Builders of small assembly machines need to push, clamp and lift light tooling over a short stroke without the tooling turning. They want a compact double-acting air cylinder with a rod at each end, whose rods cannot rotate. It works indoors at 5 to 60 °C on filtered air. The user's own guides carry side loads, and the user's valves set the speed.

It must fit existing machines:
- two M5 socket screws (ISO 4762) on one diagonal of a 28 mm square, usable from either end with sunk heads
- two M5 air fittings on one side face
- an M6 internal thread in each rod end, held with a 10 mm spanner
- a 15 mm locating recess, 2.5 mm deep, in the rear mounting plate
- optional 4 mm round magnetic position switches
- a printed label

The maker is a machine shop for pneumatic parts. Its bar stock is common alloys only, with no special bearing grades, and it assembles by hand at the bench.

| Target or limit | Value |
|---|---|
| Yearly volume | 20,000 |
| Stroke | 20 mm, +1/0 |
| Load along the axis at 0.5 MPa | 9.5 kg, using at most half the theoretical force |
| Top speed | 500 mm/s |
| Energy taken at each stroke end, without outside stops | 0.09 J |
| Supply pressure | 0.05 to 1.0 MPa, moving unloaded at the lowest |
| Proof pressure | 1.5 MPa |
| Rod rotation | at most 1° each way, at 0.25 N m |
| Cross-section, switch mount included | within 45 x 45 mm |
| Length over both rod tips | at most 110 mm |
| Mass | at most 350 g |
| Making cost | at most €18 |

The designer's answer:

**How much bore the bolts allow**

The load sets the piston. 9.5 kg weighs 93 N, and it may use only half the theoretical force, so I need 186 N at 0.5 MPa, or 373 mm² of working area. A 20 mm bore with an 8 mm rod has 264 mm² and lifts only 6.7 kg. A 32 mm bore has plenty of area, but the M5 bolts sit 19.8 mm from the axis and a 9 mm counterbore reaches in to 15.3 mm, which is inside that bore. So the bore is 25 mm.

With 12 mm rods the area is π/4 × (25² − 12²) = 378 mm². That gives 189 N at 0.5 MPa and 378 N at 1.0 MPa. A 10 mm rod would give more force, but I want to join the two rods with an M8 thread, and that would leave 1 mm of wall round it. A 12 mm rod leaves 2 mm.

**Keeping the rods from turning**

Outside guide rods with a yoke plate would work, but they add rods, bushes and a plate to a product that must cost €18. I put two flats on one rod instead and run it through a two-flat hole. Only the rear rod gets them. The joint thread is not timed, so flats on both rods would not line up. The front rod therefore stays round and takes a bought seal. Its short spanner flats stand at whatever angle the thread leaves them.

The rear rod is 9.9 mm across flats, and its guide hole closes to 9.97 mm once pressed in. With flats reaching 3.35 mm from centre, the rod can roll 0.035 / 3.35 rad, or 0.6° each way. At 0.25 N m the two contact edges carry 250 / 6.7 = 37 N each, over 8 mm of length. Oil-filled sintered bronze suits this: the press forms the two-flat hole and the keyway directly. The oil filling is a step this shop lacks, so it goes out. A 2 mm spring pin, half in the guide and half in the cover, keys the guide.

**One body, one cover, one collar**

The body is a hollow 6063 extrusion, sawn and faced to 59 mm. At 20,000 a year the die pays for itself, and the section already carries the outline. The honed and hard-anodised bore is the running surface, so there is no liner.

A bolted plate at each end is the obvious closure. I use one only at the rear, where it carries the guide and a 14.95 mm boss for the machine's 15 mm recess. At the front, a turned collar held by a standard circlip saves a second plate with its screws, and cost decides that. Collar and cover spigot each fill 11 mm of the tube. With a 16.7 mm piston between them, the travel is 59 − 22 − 16.7 = 20.3 mm.

The collar is also the front bearing. With no bearing alloy in stock, I take 6061 with a 25 µm hard coat, running on the polished rod. A nose round the rod stretches the bearing to 5.7 mm, including a 0.8 mm grease groove. It stays 0.5 mm under the mounting face.

The mounting bolts take two corners and the switch rail a third, so the two M3 screws stand beside the bolts. A 3 mm pin stops the cover from seating half a turn out.

**What happens at the stops**

The piston lands metal on metal. I assume 100 kN/mm of stiffness from rod tip to tube. At 0.09 J and 1.0 MPa the blow is then 378 + √(2 × 90 × 100,000) = 4,600 N.

- **Landing faces.** Raised lands on the piston meet solid metal outside each rod seal's groove, 16 to 20 mm across in front and 19 to 22.4 mm behind. Less the vent slots, each ring has about 102 mm², so 45 MPa.
- **Circlip groove.** The flank from 26 to 27.2 mm has 50 mm², so about 92 MPa, and a little more because of the ring's gap.
- **Cover screws.** Class 12.9 at 1.5 N m gives 1,500 / (0.18 × 3) = 2.8 kN each. The pair clamps with 5.6 kN against 4.6 kN, but torque tightening can leave a quarter less, 4.2 kN. Whether the cover then lifts must be worked out before release.
- **Rod joint.** The rods clamp the piston between their shoulders. At 9 N m the M8 holds about 6 kN, so at that preload it doesn't open; the same scatter would leave 4.5 kN. If the whole blow added to the preload, the piston would see 10.6 kN on 45 mm², or 236 MPa. That is close to the yield of 6061-T6, about 240 MPa. The M8 stud already carries 6,000 / 36.6 = 164 MPa from its preload, and with the whole blow it would see 290 MPa, above the yield of annealed 303, about 240 MPa. So the stud's real share of the blow, and its fatigue, have to be calculated first; if they are too high, the flatted rod needs a stronger steel. This joint is also the place to watch when the stops are tested.

Both rods are 303 stainless, which turns and taps well.

**Air in, and air kept in**

Each M5 port ends in a 1.5 mm drilling centred on the end of its chamber, so in service the piston seal never crosses a hole. The lands stand 0.7 mm proud and are slotted, which lets air behind the whole piston face at the stop. At 500 mm/s the piston displaces 189,000 mm³/s. Through the half of the drilling that opens straight into the chamber, 0.88 mm², that is 215 m/s. This is below the speed of sound but not slow, so top speed needs a test.

The round U-cup, piston seal and O-rings are bought. The two-flat seal has to be moulded. All are nitrile, which suits greased air service at 5 to 60 °C. The piston seal is squeezed only 0.25 mm, because 0.05 MPa gives just 18.9 N. I estimate 13 N of seal drag.

**Where a switch can see the magnet**

A 6 mm high rail on a flat side would make the section 46 mm, over the limit. I cut the free lower-left corner back to 16 mm from the axis and screw the rail there. Over the bore the wall is still 3.5 mm, and the rail stays inside the 40 mm square. A switch then lies about 19.7 mm from the axis, where I estimate 6 mT from the piston's ferrite ring. The cylinder itself has no cables; hoses and switch leads belong to the user.

**Putting it together**

1. Key pin, guide and two-flat seal go into the cover. The seal's peg enters the guide's keyway and lines up the flats.
2. The collar slides onto the round rod from its piston end, so its seal never meets the spanner flats.
3. The rods are screwed together through the dressed piston, with locking compound.
4. The 3 mm pin is driven into the tube's rear face. The piston and rods then enter from the front, and the circlip follows.
5. The cover goes over the flatted rod. I stroke the rod to centre the guide, then tighten the screws.
6. Rail and label come last.

For a seal change, the circlip and two screws open the cylinder. A thin sleeve must cover the front spanner flats. Whoever fits a load must hold the flats of that same rod, since the guide is only good for 0.25 N m.

**Check against the brief**

| Target | Verdict |
|---|---|
| Stroke | met as drawn, 20.3 mm in 20 to 21; length tolerances may shorten it by 0.3 mm at most |
| Load | met, 9.6 kg at half force |
| Top speed | to be tested |
| 0.09 J at the stops | open until the rod joint and cover screws are worked out, then to be tested; the stiffness is assumed. 9.5 kg may land at 135 mm/s, 0.6 kg at 500 mm/s |
| Moves at 0.05 MPa | to be tested, 18.9 N against about 13 N |
| Proof pressure | to be tested; the tube wall sees 1.5 × 12.5 / 3.5 = 5.4 MPa, but the bought seals are rated for 1.0 MPa |
| Rotation | met, 0.6° |
| Section | met, 40 x 40.1 mm over the label |
| Length | met, 97 mm |
| Mass | met by estimate, about 300 g |
| Bolts, ports, rod threads | met: 5.5 mm holes on the 28 mm square's diagonal, counterbored 7 and 5.5 mm deep for 5 mm heads; two M5 ports on one side; M6 x 12 and 9.9 mm flats on both rods |
| Recess | met on size, 2 mm boss in 2.5 mm; a boss of the full 15 mm would have no clearance, so it is 14.95 mm across, which leaves 0.05 mm; the fit is to be tested |
| Switches | the slot fits; switching to be tested |
| Label | 20 x 30 mm, on the top face; its print isn't in the model yet and must be drawn |
| 5 to 60 °C | to be tested |
| Cost | not costed; the extrusion, the sintered guide, the linerless bore and the circlip serve it, but parts, coatings and bench time must be added up against €18 |

Some weak spots stay open. The front bearing is short, and its wear on hard-coated 6061 is unproven; if a running test shows too much, the collar needs a bought bush. Clearance in the cover's screw holes can set the flats about 0.7° off the body, and the guide's keyway can add 0.4°; both are fixed once assembled.

There is no brake, so the rod may drift when air is lost, and a lifted load of up to 9.5 kg can then come down on a hand. The instructions therefore call for a pilot-operated check valve right in the port whose air carries the load, for a prop before anyone reaches under it, since seals still leak slowly, and for venting the trapped air, with the load still propped, before the cylinder is opened.

design.py (build123d, millimetres) builds the pieces and their assembly, and ends with product, the parts list, where each made piece names the folder of its shop programs. Its other words: bodies: what moves as one, the first standing still; joins: how the copies of a body hold; joints: a tree, each at 0 in the pose drawn; flexible: thin and springy; stops: copies that meet at the end of a range; order: each copy with the way it comes from, and how far; show: about six seconds of the product at work; yearly: how many are made in a year; spec: the ratings, loads, sizes and flows of such a product; drives: what moves each axis; tools: tool points with their payload.

FILE: design.py
"""Compact double-acting air cylinder: 25 bore, 20 stroke, double rod, non-rotating, magnet piston.

The bore runs along Y in every piece but the standard parts. The front is the end of the round rod (-Y), and that rod stands fully out.
"""

import math

from build123d import *


BORE = 25
STROKE = 20
OVERTRAVEL = 0.3  # the stroke is sold as +1/0, so it may never come out short
TRAVEL = STROKE + OVERTRAVEL
WORKING_MPA = 0.5
HIGHEST_MPA = 1.0
PROOF_MPA = 1.5
TOP_SPEED = 500  # mm/s
PAYLOAD_KG = 9.5  # half of the rated force, along the axis
STOP_JOULES = 0.09  # allowable kinetic energy at a stroke's end: 9.5 kg may land at 135 mm/s, and 0.6 kg at the top speed
EDGE = 0.3  # lead-in and broken edge
SEAL_LEAD = 30  # degrees to the axis, on everything that a seal has to pass
DRILL_POINT = 140  # degrees
JIG_POINT = 118  # degrees, on the hole that is drilled in a jig

# Threads: (major diameter, pitch, tap drill)
M2 = (2, 0.4, 1.6)
M3 = (3, 0.5, 2.5)
M5 = (5, 0.8, 4.2)
M6 = (6, 1, 5)
M8 = (8, 1.25, 6.8)

# Section of tube and cover
SIDE = 40
CORNER_D = 52  # the long edges are trimmed to this circle
RAIL_FACE = 16  # from the axis; one corner is cut back so that a switch comes near the magnet
RAIL_ANGLE = 225  # from +X toward +Z: the lower left corner

# Tube
END_DEPTH = 11  # collar and spigot each fill this much of the tube
TUBE_L = 39 + STROKE
PISTON_L = TUBE_L - 2 * END_DEPTH - TRAVEL
SEAT_D = 26
SEAT_DEPTH = 6.3
SEAT_MOUTH = 0.4
TUBE_EDGE = 0.2  # broken edge round both end faces
STEP_L = (SEAT_D - BORE) / 2 / math.tan(math.radians(SEAL_LEAD))  # cone from the seat down to the bore
CLIP_Y = 2.2
CLIP_GROOVE_D = 27.2  # DIN 472 groove for a 26 bore
CLIP_GROOVE_W = 1.3

# Mounting: two through holes for ISO 4762 M5 screws
BOLT_SQUARE = 28
BOLT_HOLE_D = 5.5
BOLT_HEAD_D = 9
BOLT_HEAD_DEPTH = 7
BOLT_MOUTH_D = 9.4
BOLT_EXIT_D = BOLT_HOLE_D + 2 * EDGE
BOLT_SPOTS = [(side * BOLT_SQUARE / 2, -side * BOLT_SQUARE / 2) for side in (-1, 1)]  # (x, z)

# Ports: M5 x 0.8 for gasket fittings, each over the end of its chamber
PORT_YS = (END_DEPTH, TUBE_L - END_DEPTH)
PORT_MOUTH_D = 5.6
PORT_THREAD_DEPTH = 5
PORT_DRILL_DEPTH = 6.3  # flat-bottomed
ORIFICE_D = 1.5

# Rods
ROD = 12
ROD_D = ROD - 0.05  # ground
SPANNER = 10
ROD_AF = SPANNER - 0.1  # across the flats of both rods
ROD_OUT = 5  # nominal projection when drawn in
ROD_TIP_D = 9.7
FLAT_TIP_D = 9  # smaller than the free lips of the two-flat seal
ROD_THREAD_DEPTH = 12  # M6
ROD_DRILL_DEPTH = 15
ROD_MOUTH_D = 7
SPANNER_L = 5
SPANNER_RUNOUT = 45  # degrees to the axis; the collar goes on from the rod's other end, so its seal never meets this shoulder
SPANNER_ROLL = 10  # the spanner flats stand where the thread leaves them; the angular datum is the flatted rod

# Joint of the two rods: tightened to 9 N m (about 6 kN) with primer and high-strength locking compound
SOCKET_DEPTH = 8  # the round rod enters the piston so far
WEB_L = PISTON_L - SOCKET_DEPTH
PILOT = 8
PILOT_D = PILOT - 0.03
PILOT_ROOT_R = 0.4
STUD_L = 9
STUD_RUNOUT = 2.5  # the thread runs out inside the piston, so the stud has no neck
STUD_END = 0.8
JOINT_THREAD_DEPTH = 11
JOINT_DRILL_DEPTH = 14
JOINT_MOUTH_D = 8.4
JOINT_TIP_D = 11.3  # lead-in of the round rod, smaller than the rod seal's lip and the fitted O-ring
JOINT_RING = (12, 1)  # O-ring in the piston's socket: bore, cord
JOINT_GROOVE_D = 13.6
JOINT_GROOVE_Y = 1.3  # from the front land
JOINT_GROOVE_W = 1.3

# Piston
PISTON_D = BORE - 0.2
LAND_DS = (20, 22.4)  # raised stop lands, front and rear: each bears on the solid ring outside a rod seal's groove
LAND_H = 0.7
VENT_W = 2.5  # slots across the lands, so that the whole face gets air at the end of the stroke
VENT_DEPTH = 0.5
VENT_END = 8.5  # radius to the middle of their inner ends
MAGNET_D = 24.5
MAGNET_BORE = 17
MAGNET_W = 6
MAGNET_SLIT = 0.5
MAGNET_GROOVE_Y = 3
MAGNET_GROOVE_W = 6.2
PISTON_GROOVE_Y = 10.8
PISTON_GROOVE_W = 2.5
PISTON_GROOVE_D = 18

# Piston seal, as it is before fitting
PISTON_SEAL_W = 2.1
PISTON_SEAL_WEB = 1.2
PISTON_SEAL_FOOT = 1
PISTON_SEAL_SQUEEZE = 0.25  # light, so that the rod starts at the lowest pressure; the air presses the crown out further
PISTON_SEAL_RIBS = 8
PISTON_SEAL_RIB_W = 1
PISTON_SEAL_RIB_D = 24

# Plug that collar and cover share
PLUG_D = BORE - 0.1
STEP_PLAY = 0.3  # to the tube's step, so that the circlip enters and the cover seats, coats included
FLANGE_D = SEAT_D - 0.15
PLUG_NOSE = 0.5  # chamfer under the port's drilling
GASKET = (22, 1.5)  # O-ring: bore, cord
GASKET_GROOVE_D = 22.6
GASKET_GROOVE_W = 2
GASKET_LAND = 1.5  # from the plug's inner face to the groove

# Circlip DIN 472 26 x 1.2
CLIP_T = 1.2
CLIP_LUG_R = 2.4
CLIP_LUG_AT = 11.3  # radius to the plier holes
CLIP_B = 2.8  # width opposite the gap
CLIP_OFFSET = 0.5  # the inside is off centre, so the ring thins toward its lugs
CLIP_HOLE_D = 2
CLIP_GAP = 5.3

# Collar
NOSE_D = 15
NOSE_ROOT_R = 0.4
NOSE_Y = 0.5  # the nose stays under the mounting face
COLLAR_Y = CLIP_Y + CLIP_T  # its flange bears on the circlip
COLLAR_L = END_DEPTH - COLLAR_Y
NOSE_H = COLLAR_Y - NOSE_Y
COLLAR_LIP_D = 13  # lets the pressure reach the seal
COLLAR_LIP_L = 1.5
COLLAR_DISH = 0.5  # the lip falls away from the stop face, so the piston never strikes it
ROD_GROOVE_D = 16
ROD_GROOVE_W = 3
BEARING_D = ROD + 0.03  # the hard coat closes it to the rod's nominal size
GREASE_GROOVE_D = 12.8  # in the bearing, packed at assembly
GREASE_GROOVE_Y = 0.5  # from the face that bears on the circlip
GREASE_GROOVE_W = 0.8

# Rod seals, as they are before fitting
SEAL_PLAY = 0.4  # a seal is so much shorter than its groove
SEAL_HEEL_GAP = 0.05
SEAL_SQUEEZE = 0.25  # of each lip of the round seal
FLAT_SQUEEZE_IN = 0.3
FLAT_SQUEEZE_OUT = 0.5
ROD_SEAL_LIP = 0.6
FLAT_SEAL_LIP = 0.8
SEAL_VEE_ROOT = 0.3
PEG_D = 1.9  # on the two-flat seal's heel; it enters the guide's keyway, which brings the flats of both in line
PEG_L = 1.5

# Rod cover
COVER_T = 8
BOSS_D = 15 - 0.05  # locating boss, with clearance in the machine's 15 mm recess
BOSS_H = 2
COVER_HEAD_DEPTH = 5.5  # counterbores of the mounting holes
COVER_PASS_D = 12.4
COVER_LIP_D = 17.6  # the guide goes in through it, and the seal snaps behind it
COVER_LIP_L = 1.5
FLAT_GROOVE_D = 19
FLAT_GROOVE_W = 3.5
COVER_FUNNEL_L = (FLAT_GROOVE_D - COVER_LIP_D) / 2 / math.tan(math.radians(SEAL_LEAD))  # leads the seal in, and keeps the piston off the lip
GUIDE_Y = COVER_LIP_L + FLAT_GROOVE_W - END_DEPTH  # from the plate's inner face

# Anti-rotation guide
GUIDE_SEAT_D = 16
GUIDE_D = GUIDE_SEAT_D + 0.04  # press fit, as sized
GUIDE_L = 8
GUIDE_LEAD = 0.5
GUIDE_LAND = 0.2  # flat at the foot of the lead-in, for the punch's rim
GUIDE_HOLE_D = ROD + 0.05
GUIDE_AF = SPANNER  # the press fit closes the hole by 0.03; the rod can then roll 0.6 degrees each way
KEY_D = 2  # ISO 8752 spring pin, half in the cover and half in the guide
KEY_L = 10
KEY_FOOT = 4  # so deep it is driven into the floor of the guide's seat
KEY_SPOT = (0, GUIDE_SEAT_D / 2)  # over a flat, where the guide is thickest
KEY_END_Y = GUIDE_Y + GUIDE_L + KEY_FOOT
KEYWAY_D = KEY_D + 0.1

# Cover screws and clocking pin; the rail face takes one free corner, so the screws stand beside the mounting holes
SCREW_SPOTS = [(side * 5.5, -side * 16) for side in (-1, 1)]
SCREW_L = 12  # class 12.9, tightened to 1.5 N m
SCREW_HOLE_D = 3.4
SCREW_HEAD_D = 6
SCREW_HEAD_DEPTH = 3.5
SCREW_THREAD_DEPTH = 9
SCREW_DRILL_DEPTH = 10.5
PIN_SPOT = (3, 16)  # a cover that is turned half round stands on the pin and can't seat
PIN_D = 3  # ISO 8752 spring pin, in a drilled hole of its nominal size
PIN_L = 10
PIN_DEPTH = 7  # it is driven to the floor of its hole
PIN_SLIP_D = SCREW_HOLE_D
PIN_SLIP_DEPTH = 4

# Switch rail: a C-slot for 4 mm round cylinder switches, which lie in it 19.7 from the axis, in 6 mT of the magnet's field
RAIL_Y = 2
RAIL_L = TUBE_L - 2 * RAIL_Y
RAIL_W = 8
RAIL_H = 6
RAIL_FLOOR = 1.5
RAIL_SLOT_D = 4.3
RAIL_MOUTH = 3
RAIL_R = 0.4
RAIL_SCREW_Y = 5.1  # from each end of the tube: outside the gaskets, so the holes carry no air
RAIL_SCREW_YS = (RAIL_SCREW_Y, TUBE_L - RAIL_SCREW_Y)
RAIL_SCREW_L = 4  # the head lies under the slot's floor, and the tip stays 0.5 short of collar and spigot
RAIL_HOLE_D = 2.2
RAIL_SINK_D = 4.6
RAIL_PASS_D = 5.2  # lets the head through the lips
RAIL_HEAD_D = 4.48

# Label
LABEL_W = 20
LABEL_L = 30
LABEL_R = 1.5
LABEL_T = 0.1

# Along the cylinder, with the round rod out
FRONT_TIP_Y = -ROD_OUT - STROKE
PISTON_Y = END_DEPTH
ROUND_ROD_L = PISTON_Y + SOCKET_DEPTH - FRONT_TIP_Y
SHOULDER_Y = PISTON_Y + PISTON_L
FLAT_ROD_L = TUBE_L + COVER_T + ROD_OUT - SHOULDER_Y
RAIL_WAY = (math.cos(math.radians(RAIL_ANGLE)), 0, math.sin(math.radians(RAIL_ANGLE)))


def across(y):
    """The plane across the bore at y; its x and y are X and Z."""
    return Plane.XZ.offset(-y)


def entering(at, way):
    """A plane through a hole's axis, whose y runs from the mouth into the metal."""
    radial = Plane(at, z_dir=way).x_dir
    return Plane(at, x_dir=radial, z_dir=radial.cross(Vector(way)))


def turned(outline, plane=Plane.XY):
    """A solid of revolution about the plane's y axis, from its (radius, y) outline."""
    with BuildPart(mode=Mode.PRIVATE) as solid:
        with BuildSketch(plane):
            Polygon(*outline, align=None)
        revolve(axis=Axis(plane.origin, plane.y_dir))
    return solid.part


def point_length(d, angle=DRILL_POINT):
    """Length of a drill's point."""
    return d / 2 / math.tan(math.radians(angle / 2))


def lead_length(tip_d):
    """Length of the cone at a rod's tip."""
    return (ROD_D - tip_d) / 2 / math.tan(math.radians(SEAL_LEAD))


def hole(at, way, mouth_d, steps, pointed=False, angle=DRILL_POINT):
    """A hole with a 90 degree mouth and (diameter, depth) steps; the last may end in the drill's point."""
    top = (mouth_d - steps[0][0]) / 2
    outline = [(0, 0), (mouth_d / 2, 0)] if top else [(0, 0)]
    for d, depth in steps:
        outline += [(d / 2, top), (d / 2, depth)]
        top = depth
    outline.append((0, top + pointed * point_length(steps[-1][0], angle)))
    return turned(outline, entering(at, way))


def body_section():
    with BuildSketch(mode=Mode.PRIVATE) as section:
        Rectangle(SIDE, SIDE)
        Circle(CORNER_D / 2, mode=Mode.INTERSECT)
        with PolarLocations(RAIL_FACE + SIDE / 2, 1, start_angle=RAIL_ANGLE):
            Rectangle(SIDE, SIDE, mode=Mode.SUBTRACT)
    return section.sketch


def two_flat_section(d, across_flats):
    with BuildSketch(mode=Mode.PRIVATE) as section:
        Circle(d / 2)
        Rectangle(2 * d, across_flats, mode=Mode.INTERSECT)
    return section.sketch


def plug_outline():
    """Outside of collar and spigot as (radius, depth in the tube), from the flange to the inner face."""
    step = SEAT_DEPTH - STEP_PLAY
    slope = 1 / math.tan(math.radians(SEAL_LEAD))
    groove = END_DEPTH - GASKET_LAND
    return [(FLANGE_D / 2, step + (SEAT_D - FLANGE_D) / 2 * slope), (PLUG_D / 2, step + (SEAT_D - PLUG_D) / 2 * slope),
            (PLUG_D / 2, groove - GASKET_GROOVE_W), (GASKET_GROOVE_D / 2, groove - GASKET_GROOVE_W),
            (GASKET_GROOVE_D / 2, groove), (PLUG_D / 2, groove),
            (PLUG_D / 2, END_DEPTH - PLUG_NOSE), (PLUG_D / 2 - PLUG_NOSE, END_DEPTH)]


COLLAR_PLUG = [(r, depth - COLLAR_Y) for r, depth in plug_outline()]
COVER_PLUG = [(r, -depth) for r, depth in plug_outline()]
TUBE_MOUTH = [(SEAT_D / 2 + SEAT_MOUTH, 0), (SEAT_D / 2, SEAT_MOUTH), (SEAT_D / 2, SEAT_DEPTH), (BORE / 2, SEAT_DEPTH + STEP_L)]


def make_tube():
    """Origin: middle of the front face."""
    with BuildPart() as tube:
        with BuildSketch(across(0)):
            add(body_section())
        extrude(amount=-TUBE_L)
        chamfer(tube.faces().sort_by(Axis.Y)[0].edges() + tube.faces().sort_by(Axis.Y)[-1].edges(), TUBE_EDGE)
        # Bore, with a stepped seat at each end
        add(turned([(0, 0), *TUBE_MOUTH, *[(r, TUBE_L - y) for r, y in reversed(TUBE_MOUTH)], (0, TUBE_L)]), mode=Mode.SUBTRACT)
        with BuildSketch(across(CLIP_Y)):
            Circle(CLIP_GROOVE_D / 2)
        extrude(amount=-CLIP_GROOVE_W, mode=Mode.SUBTRACT)
        # Mounting holes: counterbored in front, plain behind, where they back the cover under a bolt's head
        for x, z in BOLT_SPOTS:
            steps = [(BOLT_HEAD_D, BOLT_HEAD_DEPTH), (BOLT_HOLE_D, TUBE_L / 2)]
            add(hole((x, 0, z), (0, 1, 0), BOLT_MOUTH_D, steps), mode=Mode.SUBTRACT)
            add(hole((x, TUBE_L, z), (0, -1, 0), BOLT_EXIT_D, steps[1:]), mode=Mode.SUBTRACT)
        for y in PORT_YS:
            steps = [(M5[0], PORT_THREAD_DEPTH), (M5[2], PORT_DRILL_DEPTH), (ORIFICE_D, SIDE / 2)]
            add(hole((SIDE / 2, y, 0), (-1, 0, 0), PORT_MOUTH_D, steps), mode=Mode.SUBTRACT)
        # Cover screws and clocking pin
        for x, z in SCREW_SPOTS:
            steps = [(M3[0], SCREW_THREAD_DEPTH), (M3[2], SCREW_DRILL_DEPTH)]
            add(hole((x, TUBE_L, z), (0, -1, 0), M3[0] + 2 * EDGE, steps, pointed=True), mode=Mode.SUBTRACT)
        x, z = PIN_SPOT
        add(hole((x, TUBE_L, z), (0, -1, 0), PIN_D + 2 * EDGE, [(PIN_D, PIN_DEPTH)], pointed=True), mode=Mode.SUBTRACT)
        # Rail screws
        for y in RAIL_SCREW_YS:
            add(hole(Vector(RAIL_WAY) * RAIL_FACE + Vector(0, y, 0), -Vector(RAIL_WAY), M2[0] + EDGE, [(M2[0], RAIL_FACE)]), mode=Mode.SUBTRACT)
    return tube.part


def make_collar():
    """Origin: middle of the face that bears on the circlip."""
    groove_end = COLLAR_L - COLLAR_LIP_L
    with BuildPart() as collar:
        with BuildSketch() as section:
            Polygon((0, -NOSE_H), (NOSE_D / 2 - EDGE, -NOSE_H), (NOSE_D / 2, EDGE - NOSE_H), (NOSE_D / 2, 0),
                    (FLANGE_D / 2, 0), *COLLAR_PLUG, (0, COLLAR_L), align=None)
            fillet(section.vertices().sort_by_distance((NOSE_D / 2, 0, 0))[0], NOSE_ROOT_R)
        revolve(axis=Axis.Y)
        # Bearing bore, the dished lip behind the seal, and the grooves for seal and grease
        add(hole((0, -NOSE_H, 0), (0, 1, 0), ROD + 2 * EDGE, [(BEARING_D, NOSE_H + COLLAR_L)]), mode=Mode.SUBTRACT)
        add(turned([(0, COLLAR_L), (ROD_GROOVE_D / 2, COLLAR_L), (COLLAR_LIP_D / 2, COLLAR_L - COLLAR_DISH),
                    (COLLAR_LIP_D / 2, groove_end), (0, groove_end)]), mode=Mode.SUBTRACT)
        with BuildSketch(across(groove_end)):
            Circle(ROD_GROOVE_D / 2)
        extrude(amount=ROD_GROOVE_W, mode=Mode.SUBTRACT)
        with BuildSketch(across(GREASE_GROOVE_Y)):
            Circle(GREASE_GROOVE_D / 2)
        extrude(amount=-GREASE_GROOVE_W, mode=Mode.SUBTRACT)
    return collar.part


# Inside of the cover as (radius, y), from the spigot's face, without the seal's groove
COVER_BORE = [(FLAT_GROOVE_D / 2, -END_DEPTH), (COVER_LIP_D / 2, COVER_FUNNEL_L - END_DEPTH), (COVER_LIP_D / 2, GUIDE_Y),
              (GUIDE_SEAT_D / 2 + EDGE, GUIDE_Y), (GUIDE_SEAT_D / 2, GUIDE_Y + EDGE), (GUIDE_SEAT_D / 2, GUIDE_Y + GUIDE_L),
              (COVER_PASS_D / 2, GUIDE_Y + GUIDE_L), (COVER_PASS_D / 2, COVER_T + BOSS_H)]


def make_rod_cover():
    """Origin: middle of the face that lies on the tube."""
    top = COVER_T + BOSS_H
    with BuildPart() as cover:
        with BuildSketch(across(0)):
            add(body_section())
        extrude(amount=-COVER_T)
        chamfer(cover.faces().sort_by(Axis.Y)[0].edges() + cover.faces().sort_by(Axis.Y)[-1].edges(), EDGE)
        # Spigot and locating boss
        add(turned([(0, 0), (FLANGE_D / 2, 0), *COVER_PLUG, (0, -END_DEPTH)]))
        add(turned([(0, COVER_T), (BOSS_D / 2, COVER_T), (BOSS_D / 2, top - EDGE), (BOSS_D / 2 - EDGE, top), (0, top)]))
        # Guide seat, the seal's groove, and the hole for the key pin
        add(turned([(0, -END_DEPTH), *COVER_BORE, (0, top)]), mode=Mode.SUBTRACT)
        with BuildSketch(across(GUIDE_Y)):
            Circle(FLAT_GROOVE_D / 2)
        extrude(amount=FLAT_GROOVE_W, mode=Mode.SUBTRACT)
        x, z = KEY_SPOT
        add(hole((x, -END_DEPTH, z), (0, 1, 0), KEY_D, [(KEY_D, END_DEPTH + KEY_END_Y)], pointed=True, angle=JIG_POINT), mode=Mode.SUBTRACT)
        # Mounting holes, screw holes and pin hole
        for x, z in BOLT_SPOTS:
            steps = [(BOLT_HEAD_D, COVER_HEAD_DEPTH), (BOLT_HOLE_D, COVER_T)]
            add(hole((x, COVER_T, z), (0, -1, 0), BOLT_MOUTH_D, steps), mode=Mode.SUBTRACT)
        for x, z in SCREW_SPOTS:
            steps = [(SCREW_HEAD_D, SCREW_HEAD_DEPTH), (SCREW_HOLE_D, COVER_T)]
            add(hole((x, COVER_T, z), (0, -1, 0), SCREW_HEAD_D + EDGE, steps), mode=Mode.SUBTRACT)
        x, z = PIN_SPOT
        add(hole((x, 0, z), (0, 1, 0), PIN_SLIP_D + 2 * EDGE, [(PIN_SLIP_D, PIN_SLIP_DEPTH)], pointed=True), mode=Mode.SUBTRACT)
    return cover.part


def make_guide():
    """Oil-filled, keyed bush whose two-flat hole keeps the rods from turning. Origin: middle of the face that backs the seal."""
    rim = GUIDE_L - GUIDE_LEAD
    with BuildPart() as guide:
        with BuildSketch():
            Polygon((0, 0), (GUIDE_D / 2, 0), (GUIDE_D / 2, rim), (GUIDE_D / 2 - GUIDE_LAND, rim),
                    (GUIDE_D / 2 - GUIDE_LAND - GUIDE_LEAD, GUIDE_L), (0, GUIDE_L), align=None)
        revolve(axis=Axis.Y)
        with BuildSketch(across(0)):
            add(two_flat_section(GUIDE_HOLE_D, GUIDE_AF))
            with Locations(KEY_SPOT):
                Circle(KEYWAY_D / 2)
        extrude(amount=-GUIDE_L, mode=Mode.SUBTRACT)
    return guide.part


# The piston's two ends as (radius, depth), from the land to the outside
PISTON_FRONT, PISTON_REAR = ([(d / 2, 0), (d / 2 + LAND_H, LAND_H), (PISTON_D / 2 - EDGE, LAND_H), (PISTON_D / 2, LAND_H + EDGE)] for d in LAND_DS)


def make_piston():
    """Clamped between the two rods. Origin: middle of the front land."""
    with BuildPart() as piston:
        with BuildSketch():
            Polygon((0, 0), *PISTON_FRONT, *[(r, PISTON_L - y) for r, y in reversed(PISTON_REAR)], (0, PISTON_L), align=None)
            for d, y, w in ((MAGNET_BORE, MAGNET_GROOVE_Y, MAGNET_GROOVE_W), (PISTON_GROOVE_D, PISTON_GROOVE_Y, PISTON_GROOVE_W)):
                with Locations((d / 2, y)):
                    Rectangle(BORE, w, align=Align.MIN, mode=Mode.SUBTRACT)
        revolve(axis=Axis.Y)
        add(hole((0, 0, 0), (0, 1, 0), ROD + 2 * EDGE, [(ROD, SOCKET_DEPTH)]), mode=Mode.SUBTRACT)
        add(hole((0, PISTON_L, 0), (0, -1, 0), PILOT + 2 * EDGE, [(PILOT, WEB_L)]), mode=Mode.SUBTRACT)
        with BuildSketch(across(JOINT_GROOVE_Y)):
            Circle(JOINT_GROOVE_D / 2)
        extrude(amount=-JOINT_GROOVE_W, mode=Mode.SUBTRACT)
        for y in (0, PISTON_L):
            with BuildSketch(across(y)):
                with PolarLocations(VENT_END + BORE / 2, 2):
                    SlotCenterToCenter(BORE, VENT_W)
            extrude(amount=VENT_DEPTH, both=True, mode=Mode.SUBTRACT)
    return piston.part


def load_thread(y, way):
    """M6 x 12 for the load, in the tip of each rod."""
    return hole((0, y, 0), (0, way, 0), ROD_MOUTH_D, [(M6[0], ROD_THREAD_DEPTH), (M6[2], ROD_DRILL_DEPTH)], pointed=True)


def make_round_rod():
    """Origin: middle of the tip."""
    rise = (ROD - ROD_AF) / 2
    with BuildPart() as rod:
        with BuildSketch():
            Polygon((0, 0), (ROD_TIP_D / 2, 0), (ROD_D / 2, lead_length(ROD_TIP_D)), (ROD_D / 2, ROUND_ROD_L - lead_length(JOINT_TIP_D)),
                    (JOINT_TIP_D / 2, ROUND_ROD_L), (0, ROUND_ROD_L), align=None)
        revolve(axis=Axis.Y)
        # Flats for a 10 mm spanner
        with BuildSketch(Plane.YZ):
            Polygon((0, ROD_AF / 2), (SPANNER_L, ROD_AF / 2), (SPANNER_L + rise / math.tan(math.radians(SPANNER_RUNOUT)), ROD / 2), (0, ROD / 2), align=None)
            mirror(about=Plane.XZ)
        extrude(amount=ROD, both=True, mode=Mode.SUBTRACT)
        add(load_thread(0, 1), mode=Mode.SUBTRACT)
        # M8 for the stud of the flatted rod
        steps = [(M8[0], JOINT_THREAD_DEPTH), (M8[2], JOINT_DRILL_DEPTH)]
        add(hole((0, ROUND_ROD_L, 0), (0, -1, 0), JOINT_MOUTH_D, steps, pointed=True), mode=Mode.SUBTRACT)
    return rod.part


def make_flatted_rod():
    """Origin: middle of the shoulder that bears on the piston."""
    end = -WEB_L - STUD_L
    with BuildPart() as rod:
        # Stud and pilot are one diameter, the M8 thread's largest
        with BuildSketch() as section:
            Polygon((0, end), (PILOT_D / 2 - STUD_END, end), (PILOT_D / 2, end + STUD_END), (PILOT_D / 2, 0),
                    (ROD_D / 2, 0), (ROD_D / 2, FLAT_ROD_L - lead_length(FLAT_TIP_D)), (FLAT_TIP_D / 2, FLAT_ROD_L), (0, FLAT_ROD_L), align=None)
            fillet(section.vertices().sort_by_distance((PILOT_D / 2, 0, 0))[0], PILOT_ROOT_R)
        revolve(axis=Axis.Y)
        with BuildSketch(across(0)):
            with GridLocations(0, ROD_AF + ROD, 1, 2):
                Rectangle(ROD, ROD)
        extrude(amount=-FLAT_ROD_L, mode=Mode.SUBTRACT)
        add(load_thread(FLAT_ROD_L, -1), mode=Mode.SUBTRACT)
    return rod.part


def make_rod_seal():
    """U-cup. Origin: middle of the heel; the lips open toward +Y."""
    inner, outer, length = ROD_D / 2, ROD_GROOVE_D / 2, ROD_GROOVE_W - SEAL_PLAY
    middle = (inner + outer) / 2
    with BuildPart() as seal:
        with BuildSketch():
            Polygon((inner + SEAL_HEEL_GAP, 0), (outer - SEAL_HEEL_GAP, 0), (outer - SEAL_HEEL_GAP, length / 2),
                    (outer + SEAL_SQUEEZE, length), (outer + SEAL_SQUEEZE - ROD_SEAL_LIP, length),
                    (middle + SEAL_VEE_ROOT / 2, length / 2), (middle - SEAL_VEE_ROOT / 2, length / 2),
                    (inner - SEAL_SQUEEZE + ROD_SEAL_LIP, length), (inner - SEAL_SQUEEZE, length),
                    (inner + SEAL_HEEL_GAP, length / 2), align=None)
        revolve(axis=Axis.Y)
    return seal.part


FLAT_SEAL_L = FLAT_GROOVE_W - SEAL_PLAY


def make_flat_seal():
    """U-cup whose inner lip follows the two flats. Origin: middle of the heel; the lips open toward -Y."""
    outer, root = FLAT_GROOVE_D / 2, -FLAT_SEAL_L / 2
    with BuildPart() as seal:
        # Heel and outer lip
        with BuildSketch():
            Polygon((0, 0), (outer - SEAL_HEEL_GAP, 0), (outer - SEAL_HEEL_GAP, root), (outer + FLAT_SQUEEZE_OUT, -FLAT_SEAL_L),
                    (outer + FLAT_SQUEEZE_OUT - FLAT_SEAL_LIP, -FLAT_SEAL_L), (outer - FLAT_SEAL_LIP - SEAL_VEE_ROOT, root), (0, root), align=None)
        revolve(axis=Axis.Y)
        # Inner lip, then the hole for the rod: (y, distance from the rod's surface)
        lip = [(root, FLAT_SEAL_LIP + SEAL_VEE_ROOT), (-FLAT_SEAL_L, FLAT_SEAL_LIP - FLAT_SQUEEZE_IN)]
        passage = [(0, SEAL_HEEL_GAP), (root, SEAL_HEEL_GAP), (-FLAT_SEAL_L, -FLAT_SQUEEZE_IN)]
        for rows, mode in ((lip, Mode.ADD), (passage, Mode.SUBTRACT)):
            for y, off in rows:
                with BuildSketch(across(y)):
                    add(two_flat_section(ROD_D + 2 * off, ROD_AF + 2 * off))
            loft(ruled=True, mode=mode)
        # Clocking peg
        with BuildSketch(across(0)):
            with Locations(KEY_SPOT):
                Circle(PEG_D / 2)
        extrude(amount=-PEG_L)
        chamfer(seal.faces().sort_by(Axis.Y)[-1].edges(), EDGE)
    return seal.part


def make_piston_seal():
    """Wide foot, narrow web with a round crown, and side ribs with grease pockets between them. Origin: its middle."""
    root, crown = PISTON_GROOVE_D / 2, BORE / 2 + PISTON_SEAL_SQUEEZE - PISTON_SEAL_WEB / 2
    with BuildPart() as seal:
        with BuildSketch():
            with Locations((root, 0)):
                Rectangle(PISTON_SEAL_FOOT, PISTON_SEAL_W, align=(Align.MIN, Align.CENTER))
                Rectangle(crown - root, PISTON_SEAL_WEB, align=(Align.MIN, Align.CENTER))
            with Locations((crown, 0)):
                Circle(PISTON_SEAL_WEB / 2)
        revolve(axis=Axis.Y)
        with BuildSketch(across(0)):
            with PolarLocations(root + PISTON_SEAL_FOOT / 2, PISTON_SEAL_RIBS):
                Rectangle((PISTON_SEAL_RIB_D - PISTON_GROOVE_D - PISTON_SEAL_FOOT) / 2, PISTON_SEAL_RIB_W, align=(Align.MIN, Align.CENTER))
        extrude(amount=PISTON_SEAL_W / 2, both=True)
    return seal.part


def make_magnet():
    """Rubber-bonded ferrite ring, slit so that it opens over the piston. Origin: its middle."""
    with BuildPart() as magnet:
        with BuildSketch(across(0)):
            Circle(MAGNET_D / 2)
            Circle(MAGNET_BORE / 2, mode=Mode.SUBTRACT)
            Rectangle(MAGNET_D, MAGNET_SLIT, align=(Align.MIN, Align.CENTER), mode=Mode.SUBTRACT)
        extrude(amount=MAGNET_W / 2, both=True)
    return magnet.part


def rail_section():
    """x across the rail, y up from its underside."""
    with BuildSketch(mode=Mode.PRIVATE) as section:
        Rectangle(RAIL_W, RAIL_H, align=(Align.CENTER, Align.MIN))
        with Locations(Pos(0, RAIL_FLOOR + RAIL_SLOT_D / 2) * Rot(0, 0, 90)):
            Circle(RAIL_SLOT_D / 2, mode=Mode.SUBTRACT)
            Rectangle(RAIL_H, RAIL_MOUTH, align=(Align.MIN, Align.CENTER), mode=Mode.SUBTRACT)
        fillet(section.vertices(), RAIL_R)
    return section.sketch


def make_switch_rail():
    """Carries the user's position switches. Origin: middle of the underside's front edge."""
    with BuildPart() as rail:
        with BuildSketch(across(0)):
            add(rail_section())
        extrude(amount=-RAIL_L)
        with Locations(*[(0, y - RAIL_Y, RAIL_FLOOR) for y in RAIL_SCREW_YS]):
            CounterSinkHole(RAIL_HOLE_D / 2, RAIL_SINK_D / 2, counter_sink_angle=90)
            Cylinder(RAIL_PASS_D / 2, RAIL_H, align=(Align.CENTER, Align.CENTER, Align.MIN), mode=Mode.SUBTRACT)
    return rail.part


def make_label():
    with BuildPart() as label:
        with BuildSketch():
            RectangleRounded(LABEL_W, LABEL_L, LABEL_R)
        extrude(amount=LABEL_T)
    return label.part


def make_circlip():
    """As sprung into its groove, from z = 0 up, with the gap toward +X."""
    outer, aside = CLIP_GROOVE_D / 2, CLIP_GAP / 2 + CLIP_LUG_R
    lugs = [(math.sqrt(CLIP_LUG_AT ** 2 - aside ** 2), side * aside) for side in (-1, 1)]
    with BuildPart() as ring:
        with BuildSketch():
            Circle(outer)
            with Locations((CLIP_OFFSET, 0)):
                Circle(outer - CLIP_B + CLIP_OFFSET, mode=Mode.SUBTRACT)
            with Locations(*lugs):
                Circle(CLIP_LUG_R)
                Rectangle(outer, 2 * CLIP_LUG_R, align=(Align.MIN, Align.CENTER))
                Circle(CLIP_HOLE_D / 2, mode=Mode.SUBTRACT)
            Circle(outer, mode=Mode.INTERSECT)
            Rectangle(outer, CLIP_GAP, align=(Align.MIN, Align.CENTER), mode=Mode.SUBTRACT)
        extrude(amount=CLIP_T)
    return ring.part


def make_o_ring(bore, cord):
    with BuildPart() as ring:
        Torus((bore + cord) / 2, cord / 2)
    return ring.part


def make_cover_screw():
    """ISO 4762 M3."""
    head_d, head_h, key, key_depth = 5.5, 3, 2.5, 1.6
    with BuildPart() as screw:
        Cylinder(head_d / 2, head_h, align=(Align.CENTER, Align.CENTER, Align.MIN))
        Cylinder(M3[0] / 2, SCREW_L, align=(Align.CENTER, Align.CENTER, Align.MAX))
        ends = screw.faces().sort_by(Axis.Z)
        chamfer(ends[0].edges() + ends[-1].edges(), EDGE)
        with BuildSketch(Plane.XY.offset(head_h)):
            RegularPolygon(key / 2, 6, major_radius=False)
        extrude(amount=-key_depth, mode=Mode.SUBTRACT)
    return screw.part


def make_rail_screw():
    """ISO 10642 M2."""
    key, key_depth, tip = 1.3, 0.9, 0.2
    r = M2[0] / 2
    with BuildPart() as screw:
        with BuildSketch(Plane.XZ):
            Polygon((0, 0), (0, -RAIL_SCREW_L), (r - tip, -RAIL_SCREW_L), (r, tip - RAIL_SCREW_L), (r, r - RAIL_HEAD_D / 2), (RAIL_HEAD_D / 2, 0), align=None)
        revolve(axis=Axis.Z)
        with BuildSketch():
            RegularPolygon(key / 2, 6, major_radius=False)
        extrude(amount=-key_depth, mode=Mode.SUBTRACT)
    return screw.part


def make_spring_pin(d, length):
    """ISO 8752, as pressed in, from z = 0 up."""
    wall, taper, slot = 0.2 * d, 0.2 * d, 0.12 * d
    with BuildPart() as pin:
        with Locations((0, 0, length / 2)):
            Cylinder(d / 2, length)
            chamfer(pin.edges().filter_by(GeomType.CIRCLE), taper, wall / 2, reference=pin.faces().filter_by(GeomType.CYLINDER)[0])
            Cylinder(d / 2 - wall, length, mode=Mode.SUBTRACT)
            Box(slot, d, length, align=(Align.CENTER, Align.MAX, Align.CENTER), mode=Mode.SUBTRACT)
    return pin.part


AXIS_Z = SIDE / 2
GASKET_Y = END_DEPTH - GASKET_LAND - GASKET_GROOVE_W / 2


def on_axis(y, x=0, z=0):
    return Pos(x, y, AXIS_Z + z)


if __name__ == "__main__":
    rearward = Rot(-90, 0, 0)  # turns a standard part's z to +Y
    rail_face = on_axis(0) * Rot(0, 90 - RAIL_ANGLE, 0) * Pos(0, 0, RAIL_FACE)
    gasket, cover_screw, rail_screw = make_o_ring(*GASKET), make_cover_screw(), make_rail_screw()
    assembly = Compound(children=[
        on_axis(0) * make_tube(),  # Tube-1
        on_axis(COLLAR_Y) * make_collar(),  # Collar-1
        on_axis(CLIP_Y) * rearward * make_circlip(),  # Circlip-1
        on_axis(END_DEPTH - COLLAR_LIP_L - ROD_GROOVE_W) * make_rod_seal(),  # Rod seal-1
        *[on_axis(y) * rearward * gasket for y in (GASKET_Y, TUBE_L - GASKET_Y)],  # Tube gasket
        on_axis(TUBE_L) * make_rod_cover(),  # Rod cover-1
        on_axis(TUBE_L + GUIDE_Y) * make_guide(),  # Guide-1
        on_axis(TUBE_L + KEY_END_Y - KEY_L, *KEY_SPOT) * rearward * make_spring_pin(KEY_D, KEY_L),  # Key pin-1
        on_axis(TUBE_L + GUIDE_Y) * make_flat_seal(),  # Two-flat rod seal-1
        *[on_axis(TUBE_L + COVER_T - SCREW_HEAD_DEPTH, x, z) * rearward * cover_screw for x, z in SCREW_SPOTS],  # Cover screw
        on_axis(TUBE_L - PIN_DEPTH, *PIN_SPOT) * rearward * make_spring_pin(PIN_D, PIN_L),  # Spring pin-1
        on_axis(FRONT_TIP_Y) * Rot(0, -SPANNER_ROLL, 0) * make_round_rod(),  # Round rod-1
        on_axis(PISTON_Y) * make_piston(),  # Piston-1
        on_axis(PISTON_Y + MAGNET_GROOVE_Y + MAGNET_GROOVE_W / 2) * make_magnet(),  # Magnet-1
        on_axis(PISTON_Y + PISTON_GROOVE_Y + PISTON_GROOVE_W / 2) * make_piston_seal(),  # Piston seal-1
        on_axis(SHOULDER_Y) * make_flatted_rod(),  # Flatted rod-1
        on_axis(PISTON_Y + JOINT_GROOVE_Y + JOINT_GROOVE_W / 2) * rearward * make_o_ring(*JOINT_RING),  # Piston gasket-1
        rail_face * Pos(0, RAIL_Y, 0) * make_switch_rail(),  # Switch rail-1
        *[rail_face * Pos(0, y, RAIL_FLOOR - (RAIL_SINK_D - RAIL_HEAD_D) / 2) * rail_screw for y in RAIL_SCREW_YS],  # Rail screw
        on_axis(TUBE_L / 2, z=SIDE / 2) * make_label(),  # Label-1
    ])

PISTON_AREA = math.pi / 4 * (BORE ** 2 - ROD ** 2)
RATED_N, PEAK_N = round(WORKING_MPA * PISTON_AREA), round(HIGHEST_MPA * PISTON_AREA)
STOP_STIFFNESS = 100_000  # N/mm, from the rod's tip through piston and stop to the tube
STOP_N = round(PEAK_N + math.sqrt(2 * 1000 * STOP_JOULES * STOP_STIFFNESS), -2)  # the blow at the allowable energy and the highest pressure
FRONT, REAR = [0, -1, 0], [0, 1, 0]

product = {
    "name": "Compact air cylinder, 25 bore x 20 stroke, double rod, non-rotating",
    "yearly": 20000,
    "pieces": {
        "Tube": {"folder": "tube", "material": "aluminium 6063-T6", "finish": "#b3a692 anodised aluminium"},
        "Collar": {"folder": "collar", "material": "aluminium 6061-T6", "finish": "aluminium"},
        "Rod cover": {"folder": "rod_cover", "material": "aluminium 6061-T6", "finish": "aluminium"},
        "Guide": {"folder": "guide", "material": "sintered bronze", "finish": "bronze"},
        "Piston": {"folder": "piston", "material": "aluminium 6061-T6", "finish": "aluminium"},
        "Round rod": {"folder": "round_rod", "material": "stainless steel 303", "finish": "polished stainless steel",
                      "threads": [{"male": False, "d": M8[0], "pitch": M8[1], "from": [0, ROUND_ROD_L, 0], "to": [0, ROUND_ROD_L - JOINT_THREAD_DEPTH, 0]}]},
        "Flatted rod": {"folder": "flatted_rod", "material": "stainless steel 303", "finish": "polished stainless steel",
                        "threads": [{"male": True, "d": M8[0], "pitch": M8[1], "from": [0, STUD_RUNOUT - WEB_L, 0], "to": [0, -WEB_L - STUD_L, 0]}]},
        "Two-flat rod seal": {"folder": "flat_seal", "material": "rubber NBR", "finish": "black rubber"},
        "Switch rail": {"folder": "switch_rail", "material": "aluminium 6063-T6", "finish": "aluminium"},
        "Label": {"folder": "label", "material": "PET", "finish": "#c9c6cc plastic"},
        "Rod seal": {"bought": "pneumatic U-cup rod seal 12 x 16 x 2.6, NBR, 10 bar", "material": "rubber NBR", "finish": "black rubber", "grams": 0.3},
        "Piston seal": {"bought": "pneumatic double-acting piston seal 25 x 18 x 2.1, NBR, 10 bar", "material": "rubber NBR", "finish": "black rubber", "grams": 0.5},
        "Magnet": {"bought": "flexible ring magnet 24.5 x 17 x 6, NBR-bonded ferrite, 0.22 T, slit, magnetised along", "material": "rubber NBR", "finish": "#4a3f38 rubber", "grams": 5.3},
        "Tube gasket": {"bought": "ORING 22x1.5", "material": "rubber NBR"},
        "Piston gasket": {"bought": "ORING 12x1", "material": "rubber NBR"},
        "Circlip": {"bought": "bore circlip DIN 472 26 x 1.2, groove 27.2 x 1.3", "material": "spring steel", "finish": "blackened spring steel", "grams": 1.6, "flexible": True},
        "Cover screw": {"bought": f"ISO4762 M3x{SCREW_L}"},
        "Rail screw": {"bought": f"ISO10642 M2x{RAIL_SCREW_L}"},
        "Spring pin": {"bought": "slotted spring pin ISO 8752 3 x 10, heavy duty, 6.32 kN", "material": "spring steel", "finish": "oiled spring steel", "grams": 0.33, "flexible": True},
        "Key pin": {"bought": "slotted spring pin ISO 8752 2 x 10, heavy duty, 2.82 kN", "material": "spring steel", "finish": "oiled spring steel", "grams": 0.146, "flexible": True},
    },
    "bodies": {"body": ["Tube-1"],
               "rod": ["Piston-1", "Round rod-1", "Flatted rod-1", "Magnet-1", "Piston seal-1", "Piston gasket-1"]},
    "joins": [["Guide-1", "Rod cover-1", "press"], ["Key pin-1", "Rod cover-1", "press"], ["Spring pin-1", "Tube-1", "press"], ["Circlip-1", "Tube-1", "snap"],
              ["Round rod-1", "Flatted rod-1", "glue"],  # locking compound in the M8 thread
              *[[f"{screw}-{k}", "Tube-1", "glue"] for screw in ("Cover screw", "Rail screw") for k in (1, 2)],  # removable locking compound
              ["Label-1", "Tube-1", "glue"]],
    "joints": [{"name": "stroke", "type": "slide", "on": "body", "moves": "rod", "at": [0, PISTON_Y, AXIS_Z], "axis": REAR, "range": [0, TRAVEL]}],
    "stops": [{"joint": "stroke", "at": 0, "between": ["Piston-1", "Collar-1"]},
              {"joint": "stroke", "at": TRAVEL, "between": ["Piston-1", "Rod cover-1"]}],
    # Supply: filtered air at 0.05 to 1.0 MPa from the user's 5/2 valve. The rear port drives the round rod out, the front port draws it in.
    # There is no electric part, cable or brake; the stop circuit is a dump valve in that supply.
    # A lifted load takes a pilot-operated check valve right in the port whose air carries it, and a prop before anyone reaches under it.
    # The dump valve doesn't empty that chamber: its trapped air is vented, with the load still propped, before the cylinder is opened.
    # The stops have no bumpers. Payload and top speed each hold within STOP_JOULES: meter-out flow controls set the speed for the load,
    # and more energy than that takes an outside stop or shock absorber. Side loads take an outside guide; the rods bear 0.25 N m of roll.
    "drives": [{"joint": "stroke", "by": ["Tube-1", "Piston-1"], "rated": RATED_N, "peak": PEAK_N, "speed": TOP_SPEED, "brake": False}],
    "tools": [{"on": "Round rod-1", "at": [0, FRONT_TIP_Y, AXIS_Z], "payload_kg": PAYLOAD_KG}],
    # Bore, rods, seals and the collar's grease groove take lithium soap grease, grade 2. Guide and two-flat seal go in on a two-flat mandrel.
    "order": [
        {"group": "collar", "steps": [
            {"put": ["Collar-1"]},
            {"put": ["Rod seal-1"], "from": REAR, "travel": 10},
            {"put": ["Tube gasket-1"], "from": REAR, "travel": 10}]},
        # The rod's piston end enters the seal from its heel; at a seal change a thin sleeve covers the spanner flats
        {"group": "front rod", "steps": [{"put": ["Round rod-1"]}, {"put": ["@collar"], "from": REAR, "travel": 25}]},
        {"group": "piston and rods", "steps": [
            {"put": ["Piston-1"]},
            {"put": ["Magnet-1"], "from": [-1, 0, 0], "travel": 25},
            {"put": ["Piston seal-1"], "from": REAR, "travel": 10},
            {"put": ["Piston gasket-1"], "from": FRONT, "travel": 10},
            {"put": ["Flatted rod-1"], "from": REAR, "travel": 30},
            {"put": ["@front rod"], "from": FRONT, "travel": 15}]},
        {"group": "cover", "steps": [
            {"put": ["Rod cover-1"]},
            {"put": ["Key pin-1"], "from": FRONT, "travel": 20},
            {"put": ["Guide-1"], "from": FRONT, "travel": 20},
            {"put": ["Two-flat rod seal-1"], "from": FRONT, "travel": 10},
            {"put": ["Tube gasket-2"], "from": FRONT, "travel": 10}]},
        {"put": ["Tube-1"]},
        {"put": ["Spring pin-1"], "from": REAR, "travel": 10},
        {"put": ["@piston and rods"], "from": FRONT, "travel": 80},
        {"put": ["Circlip-1"], "from": FRONT, "travel": 35},
        {"put": ["@cover"], "from": REAR, "travel": 30},
        {"put": ["Cover screw-1", "Cover screw-2"], "from": REAR, "travel": 20},
        {"put": ["Switch rail-1"], "from": list(RAIL_WAY), "travel": 15},
        {"put": ["Rail screw-1", "Rail screw-2"], "from": list(RAIL_WAY), "travel": 15},
        {"put": ["Label-1"], "from": [0, 0, 1], "travel": 10},
    ],
    "show": [{"move": {"stroke": TRAVEL}, "seconds": 1.5}, {"move": {"stroke": 0}, "seconds": 1.5},
             {"move": {"stroke": TRAVEL}, "seconds": 0.7}, {"move": {"stroke": 0}, "seconds": 0.7},
             {"move": {"stroke": TRAVEL}, "seconds": 0.7}, {"move": {"stroke": 0}, "seconds": 0.7}],
    "spec": {
        "size": [SIDE, ROUND_ROD_L + WEB_L + FLAT_ROD_L, SIDE],
        "grams": 300,
        "stop_joules": STOP_JOULES,
        "mates": [["Tube-1", "M5"], ["Round rod-1", "M6"], ["Flatted rod-1", "M6"]],
        "work": [{"drive": "stroke", "by": "fluid", "out": "stroke", "travel": TRAVEL, "newtons": round(PAYLOAD_KG * 9.81), "rated": RATED_N}],
        "loads": [{"in": "Tube-1", "bar": 10 * PROOF_MPA},
                  {"on": "Round rod-1", "newtons": STOP_N, "way": REAR, "at": [0, FRONT_TIP_Y, AXIS_Z]},
                  {"on": "Round rod-1", "newtons": STOP_N, "way": FRONT, "at": [0, FRONT_TIP_Y, AXIS_Z]}],
        "flows": [{"of": "air", "bar": 10 * HIGHEST_MPA, "in": [SIDE / 2 - 1, y, AXIS_Z], "out": [-(BORE + ROD) / 4, y + way * 3, AXIS_Z],
                   "open": {"stroke": STROKE / 2}, "bore": ORIFICE_D} for y, way in zip(PORT_YS, (1, -1))],
    },
}
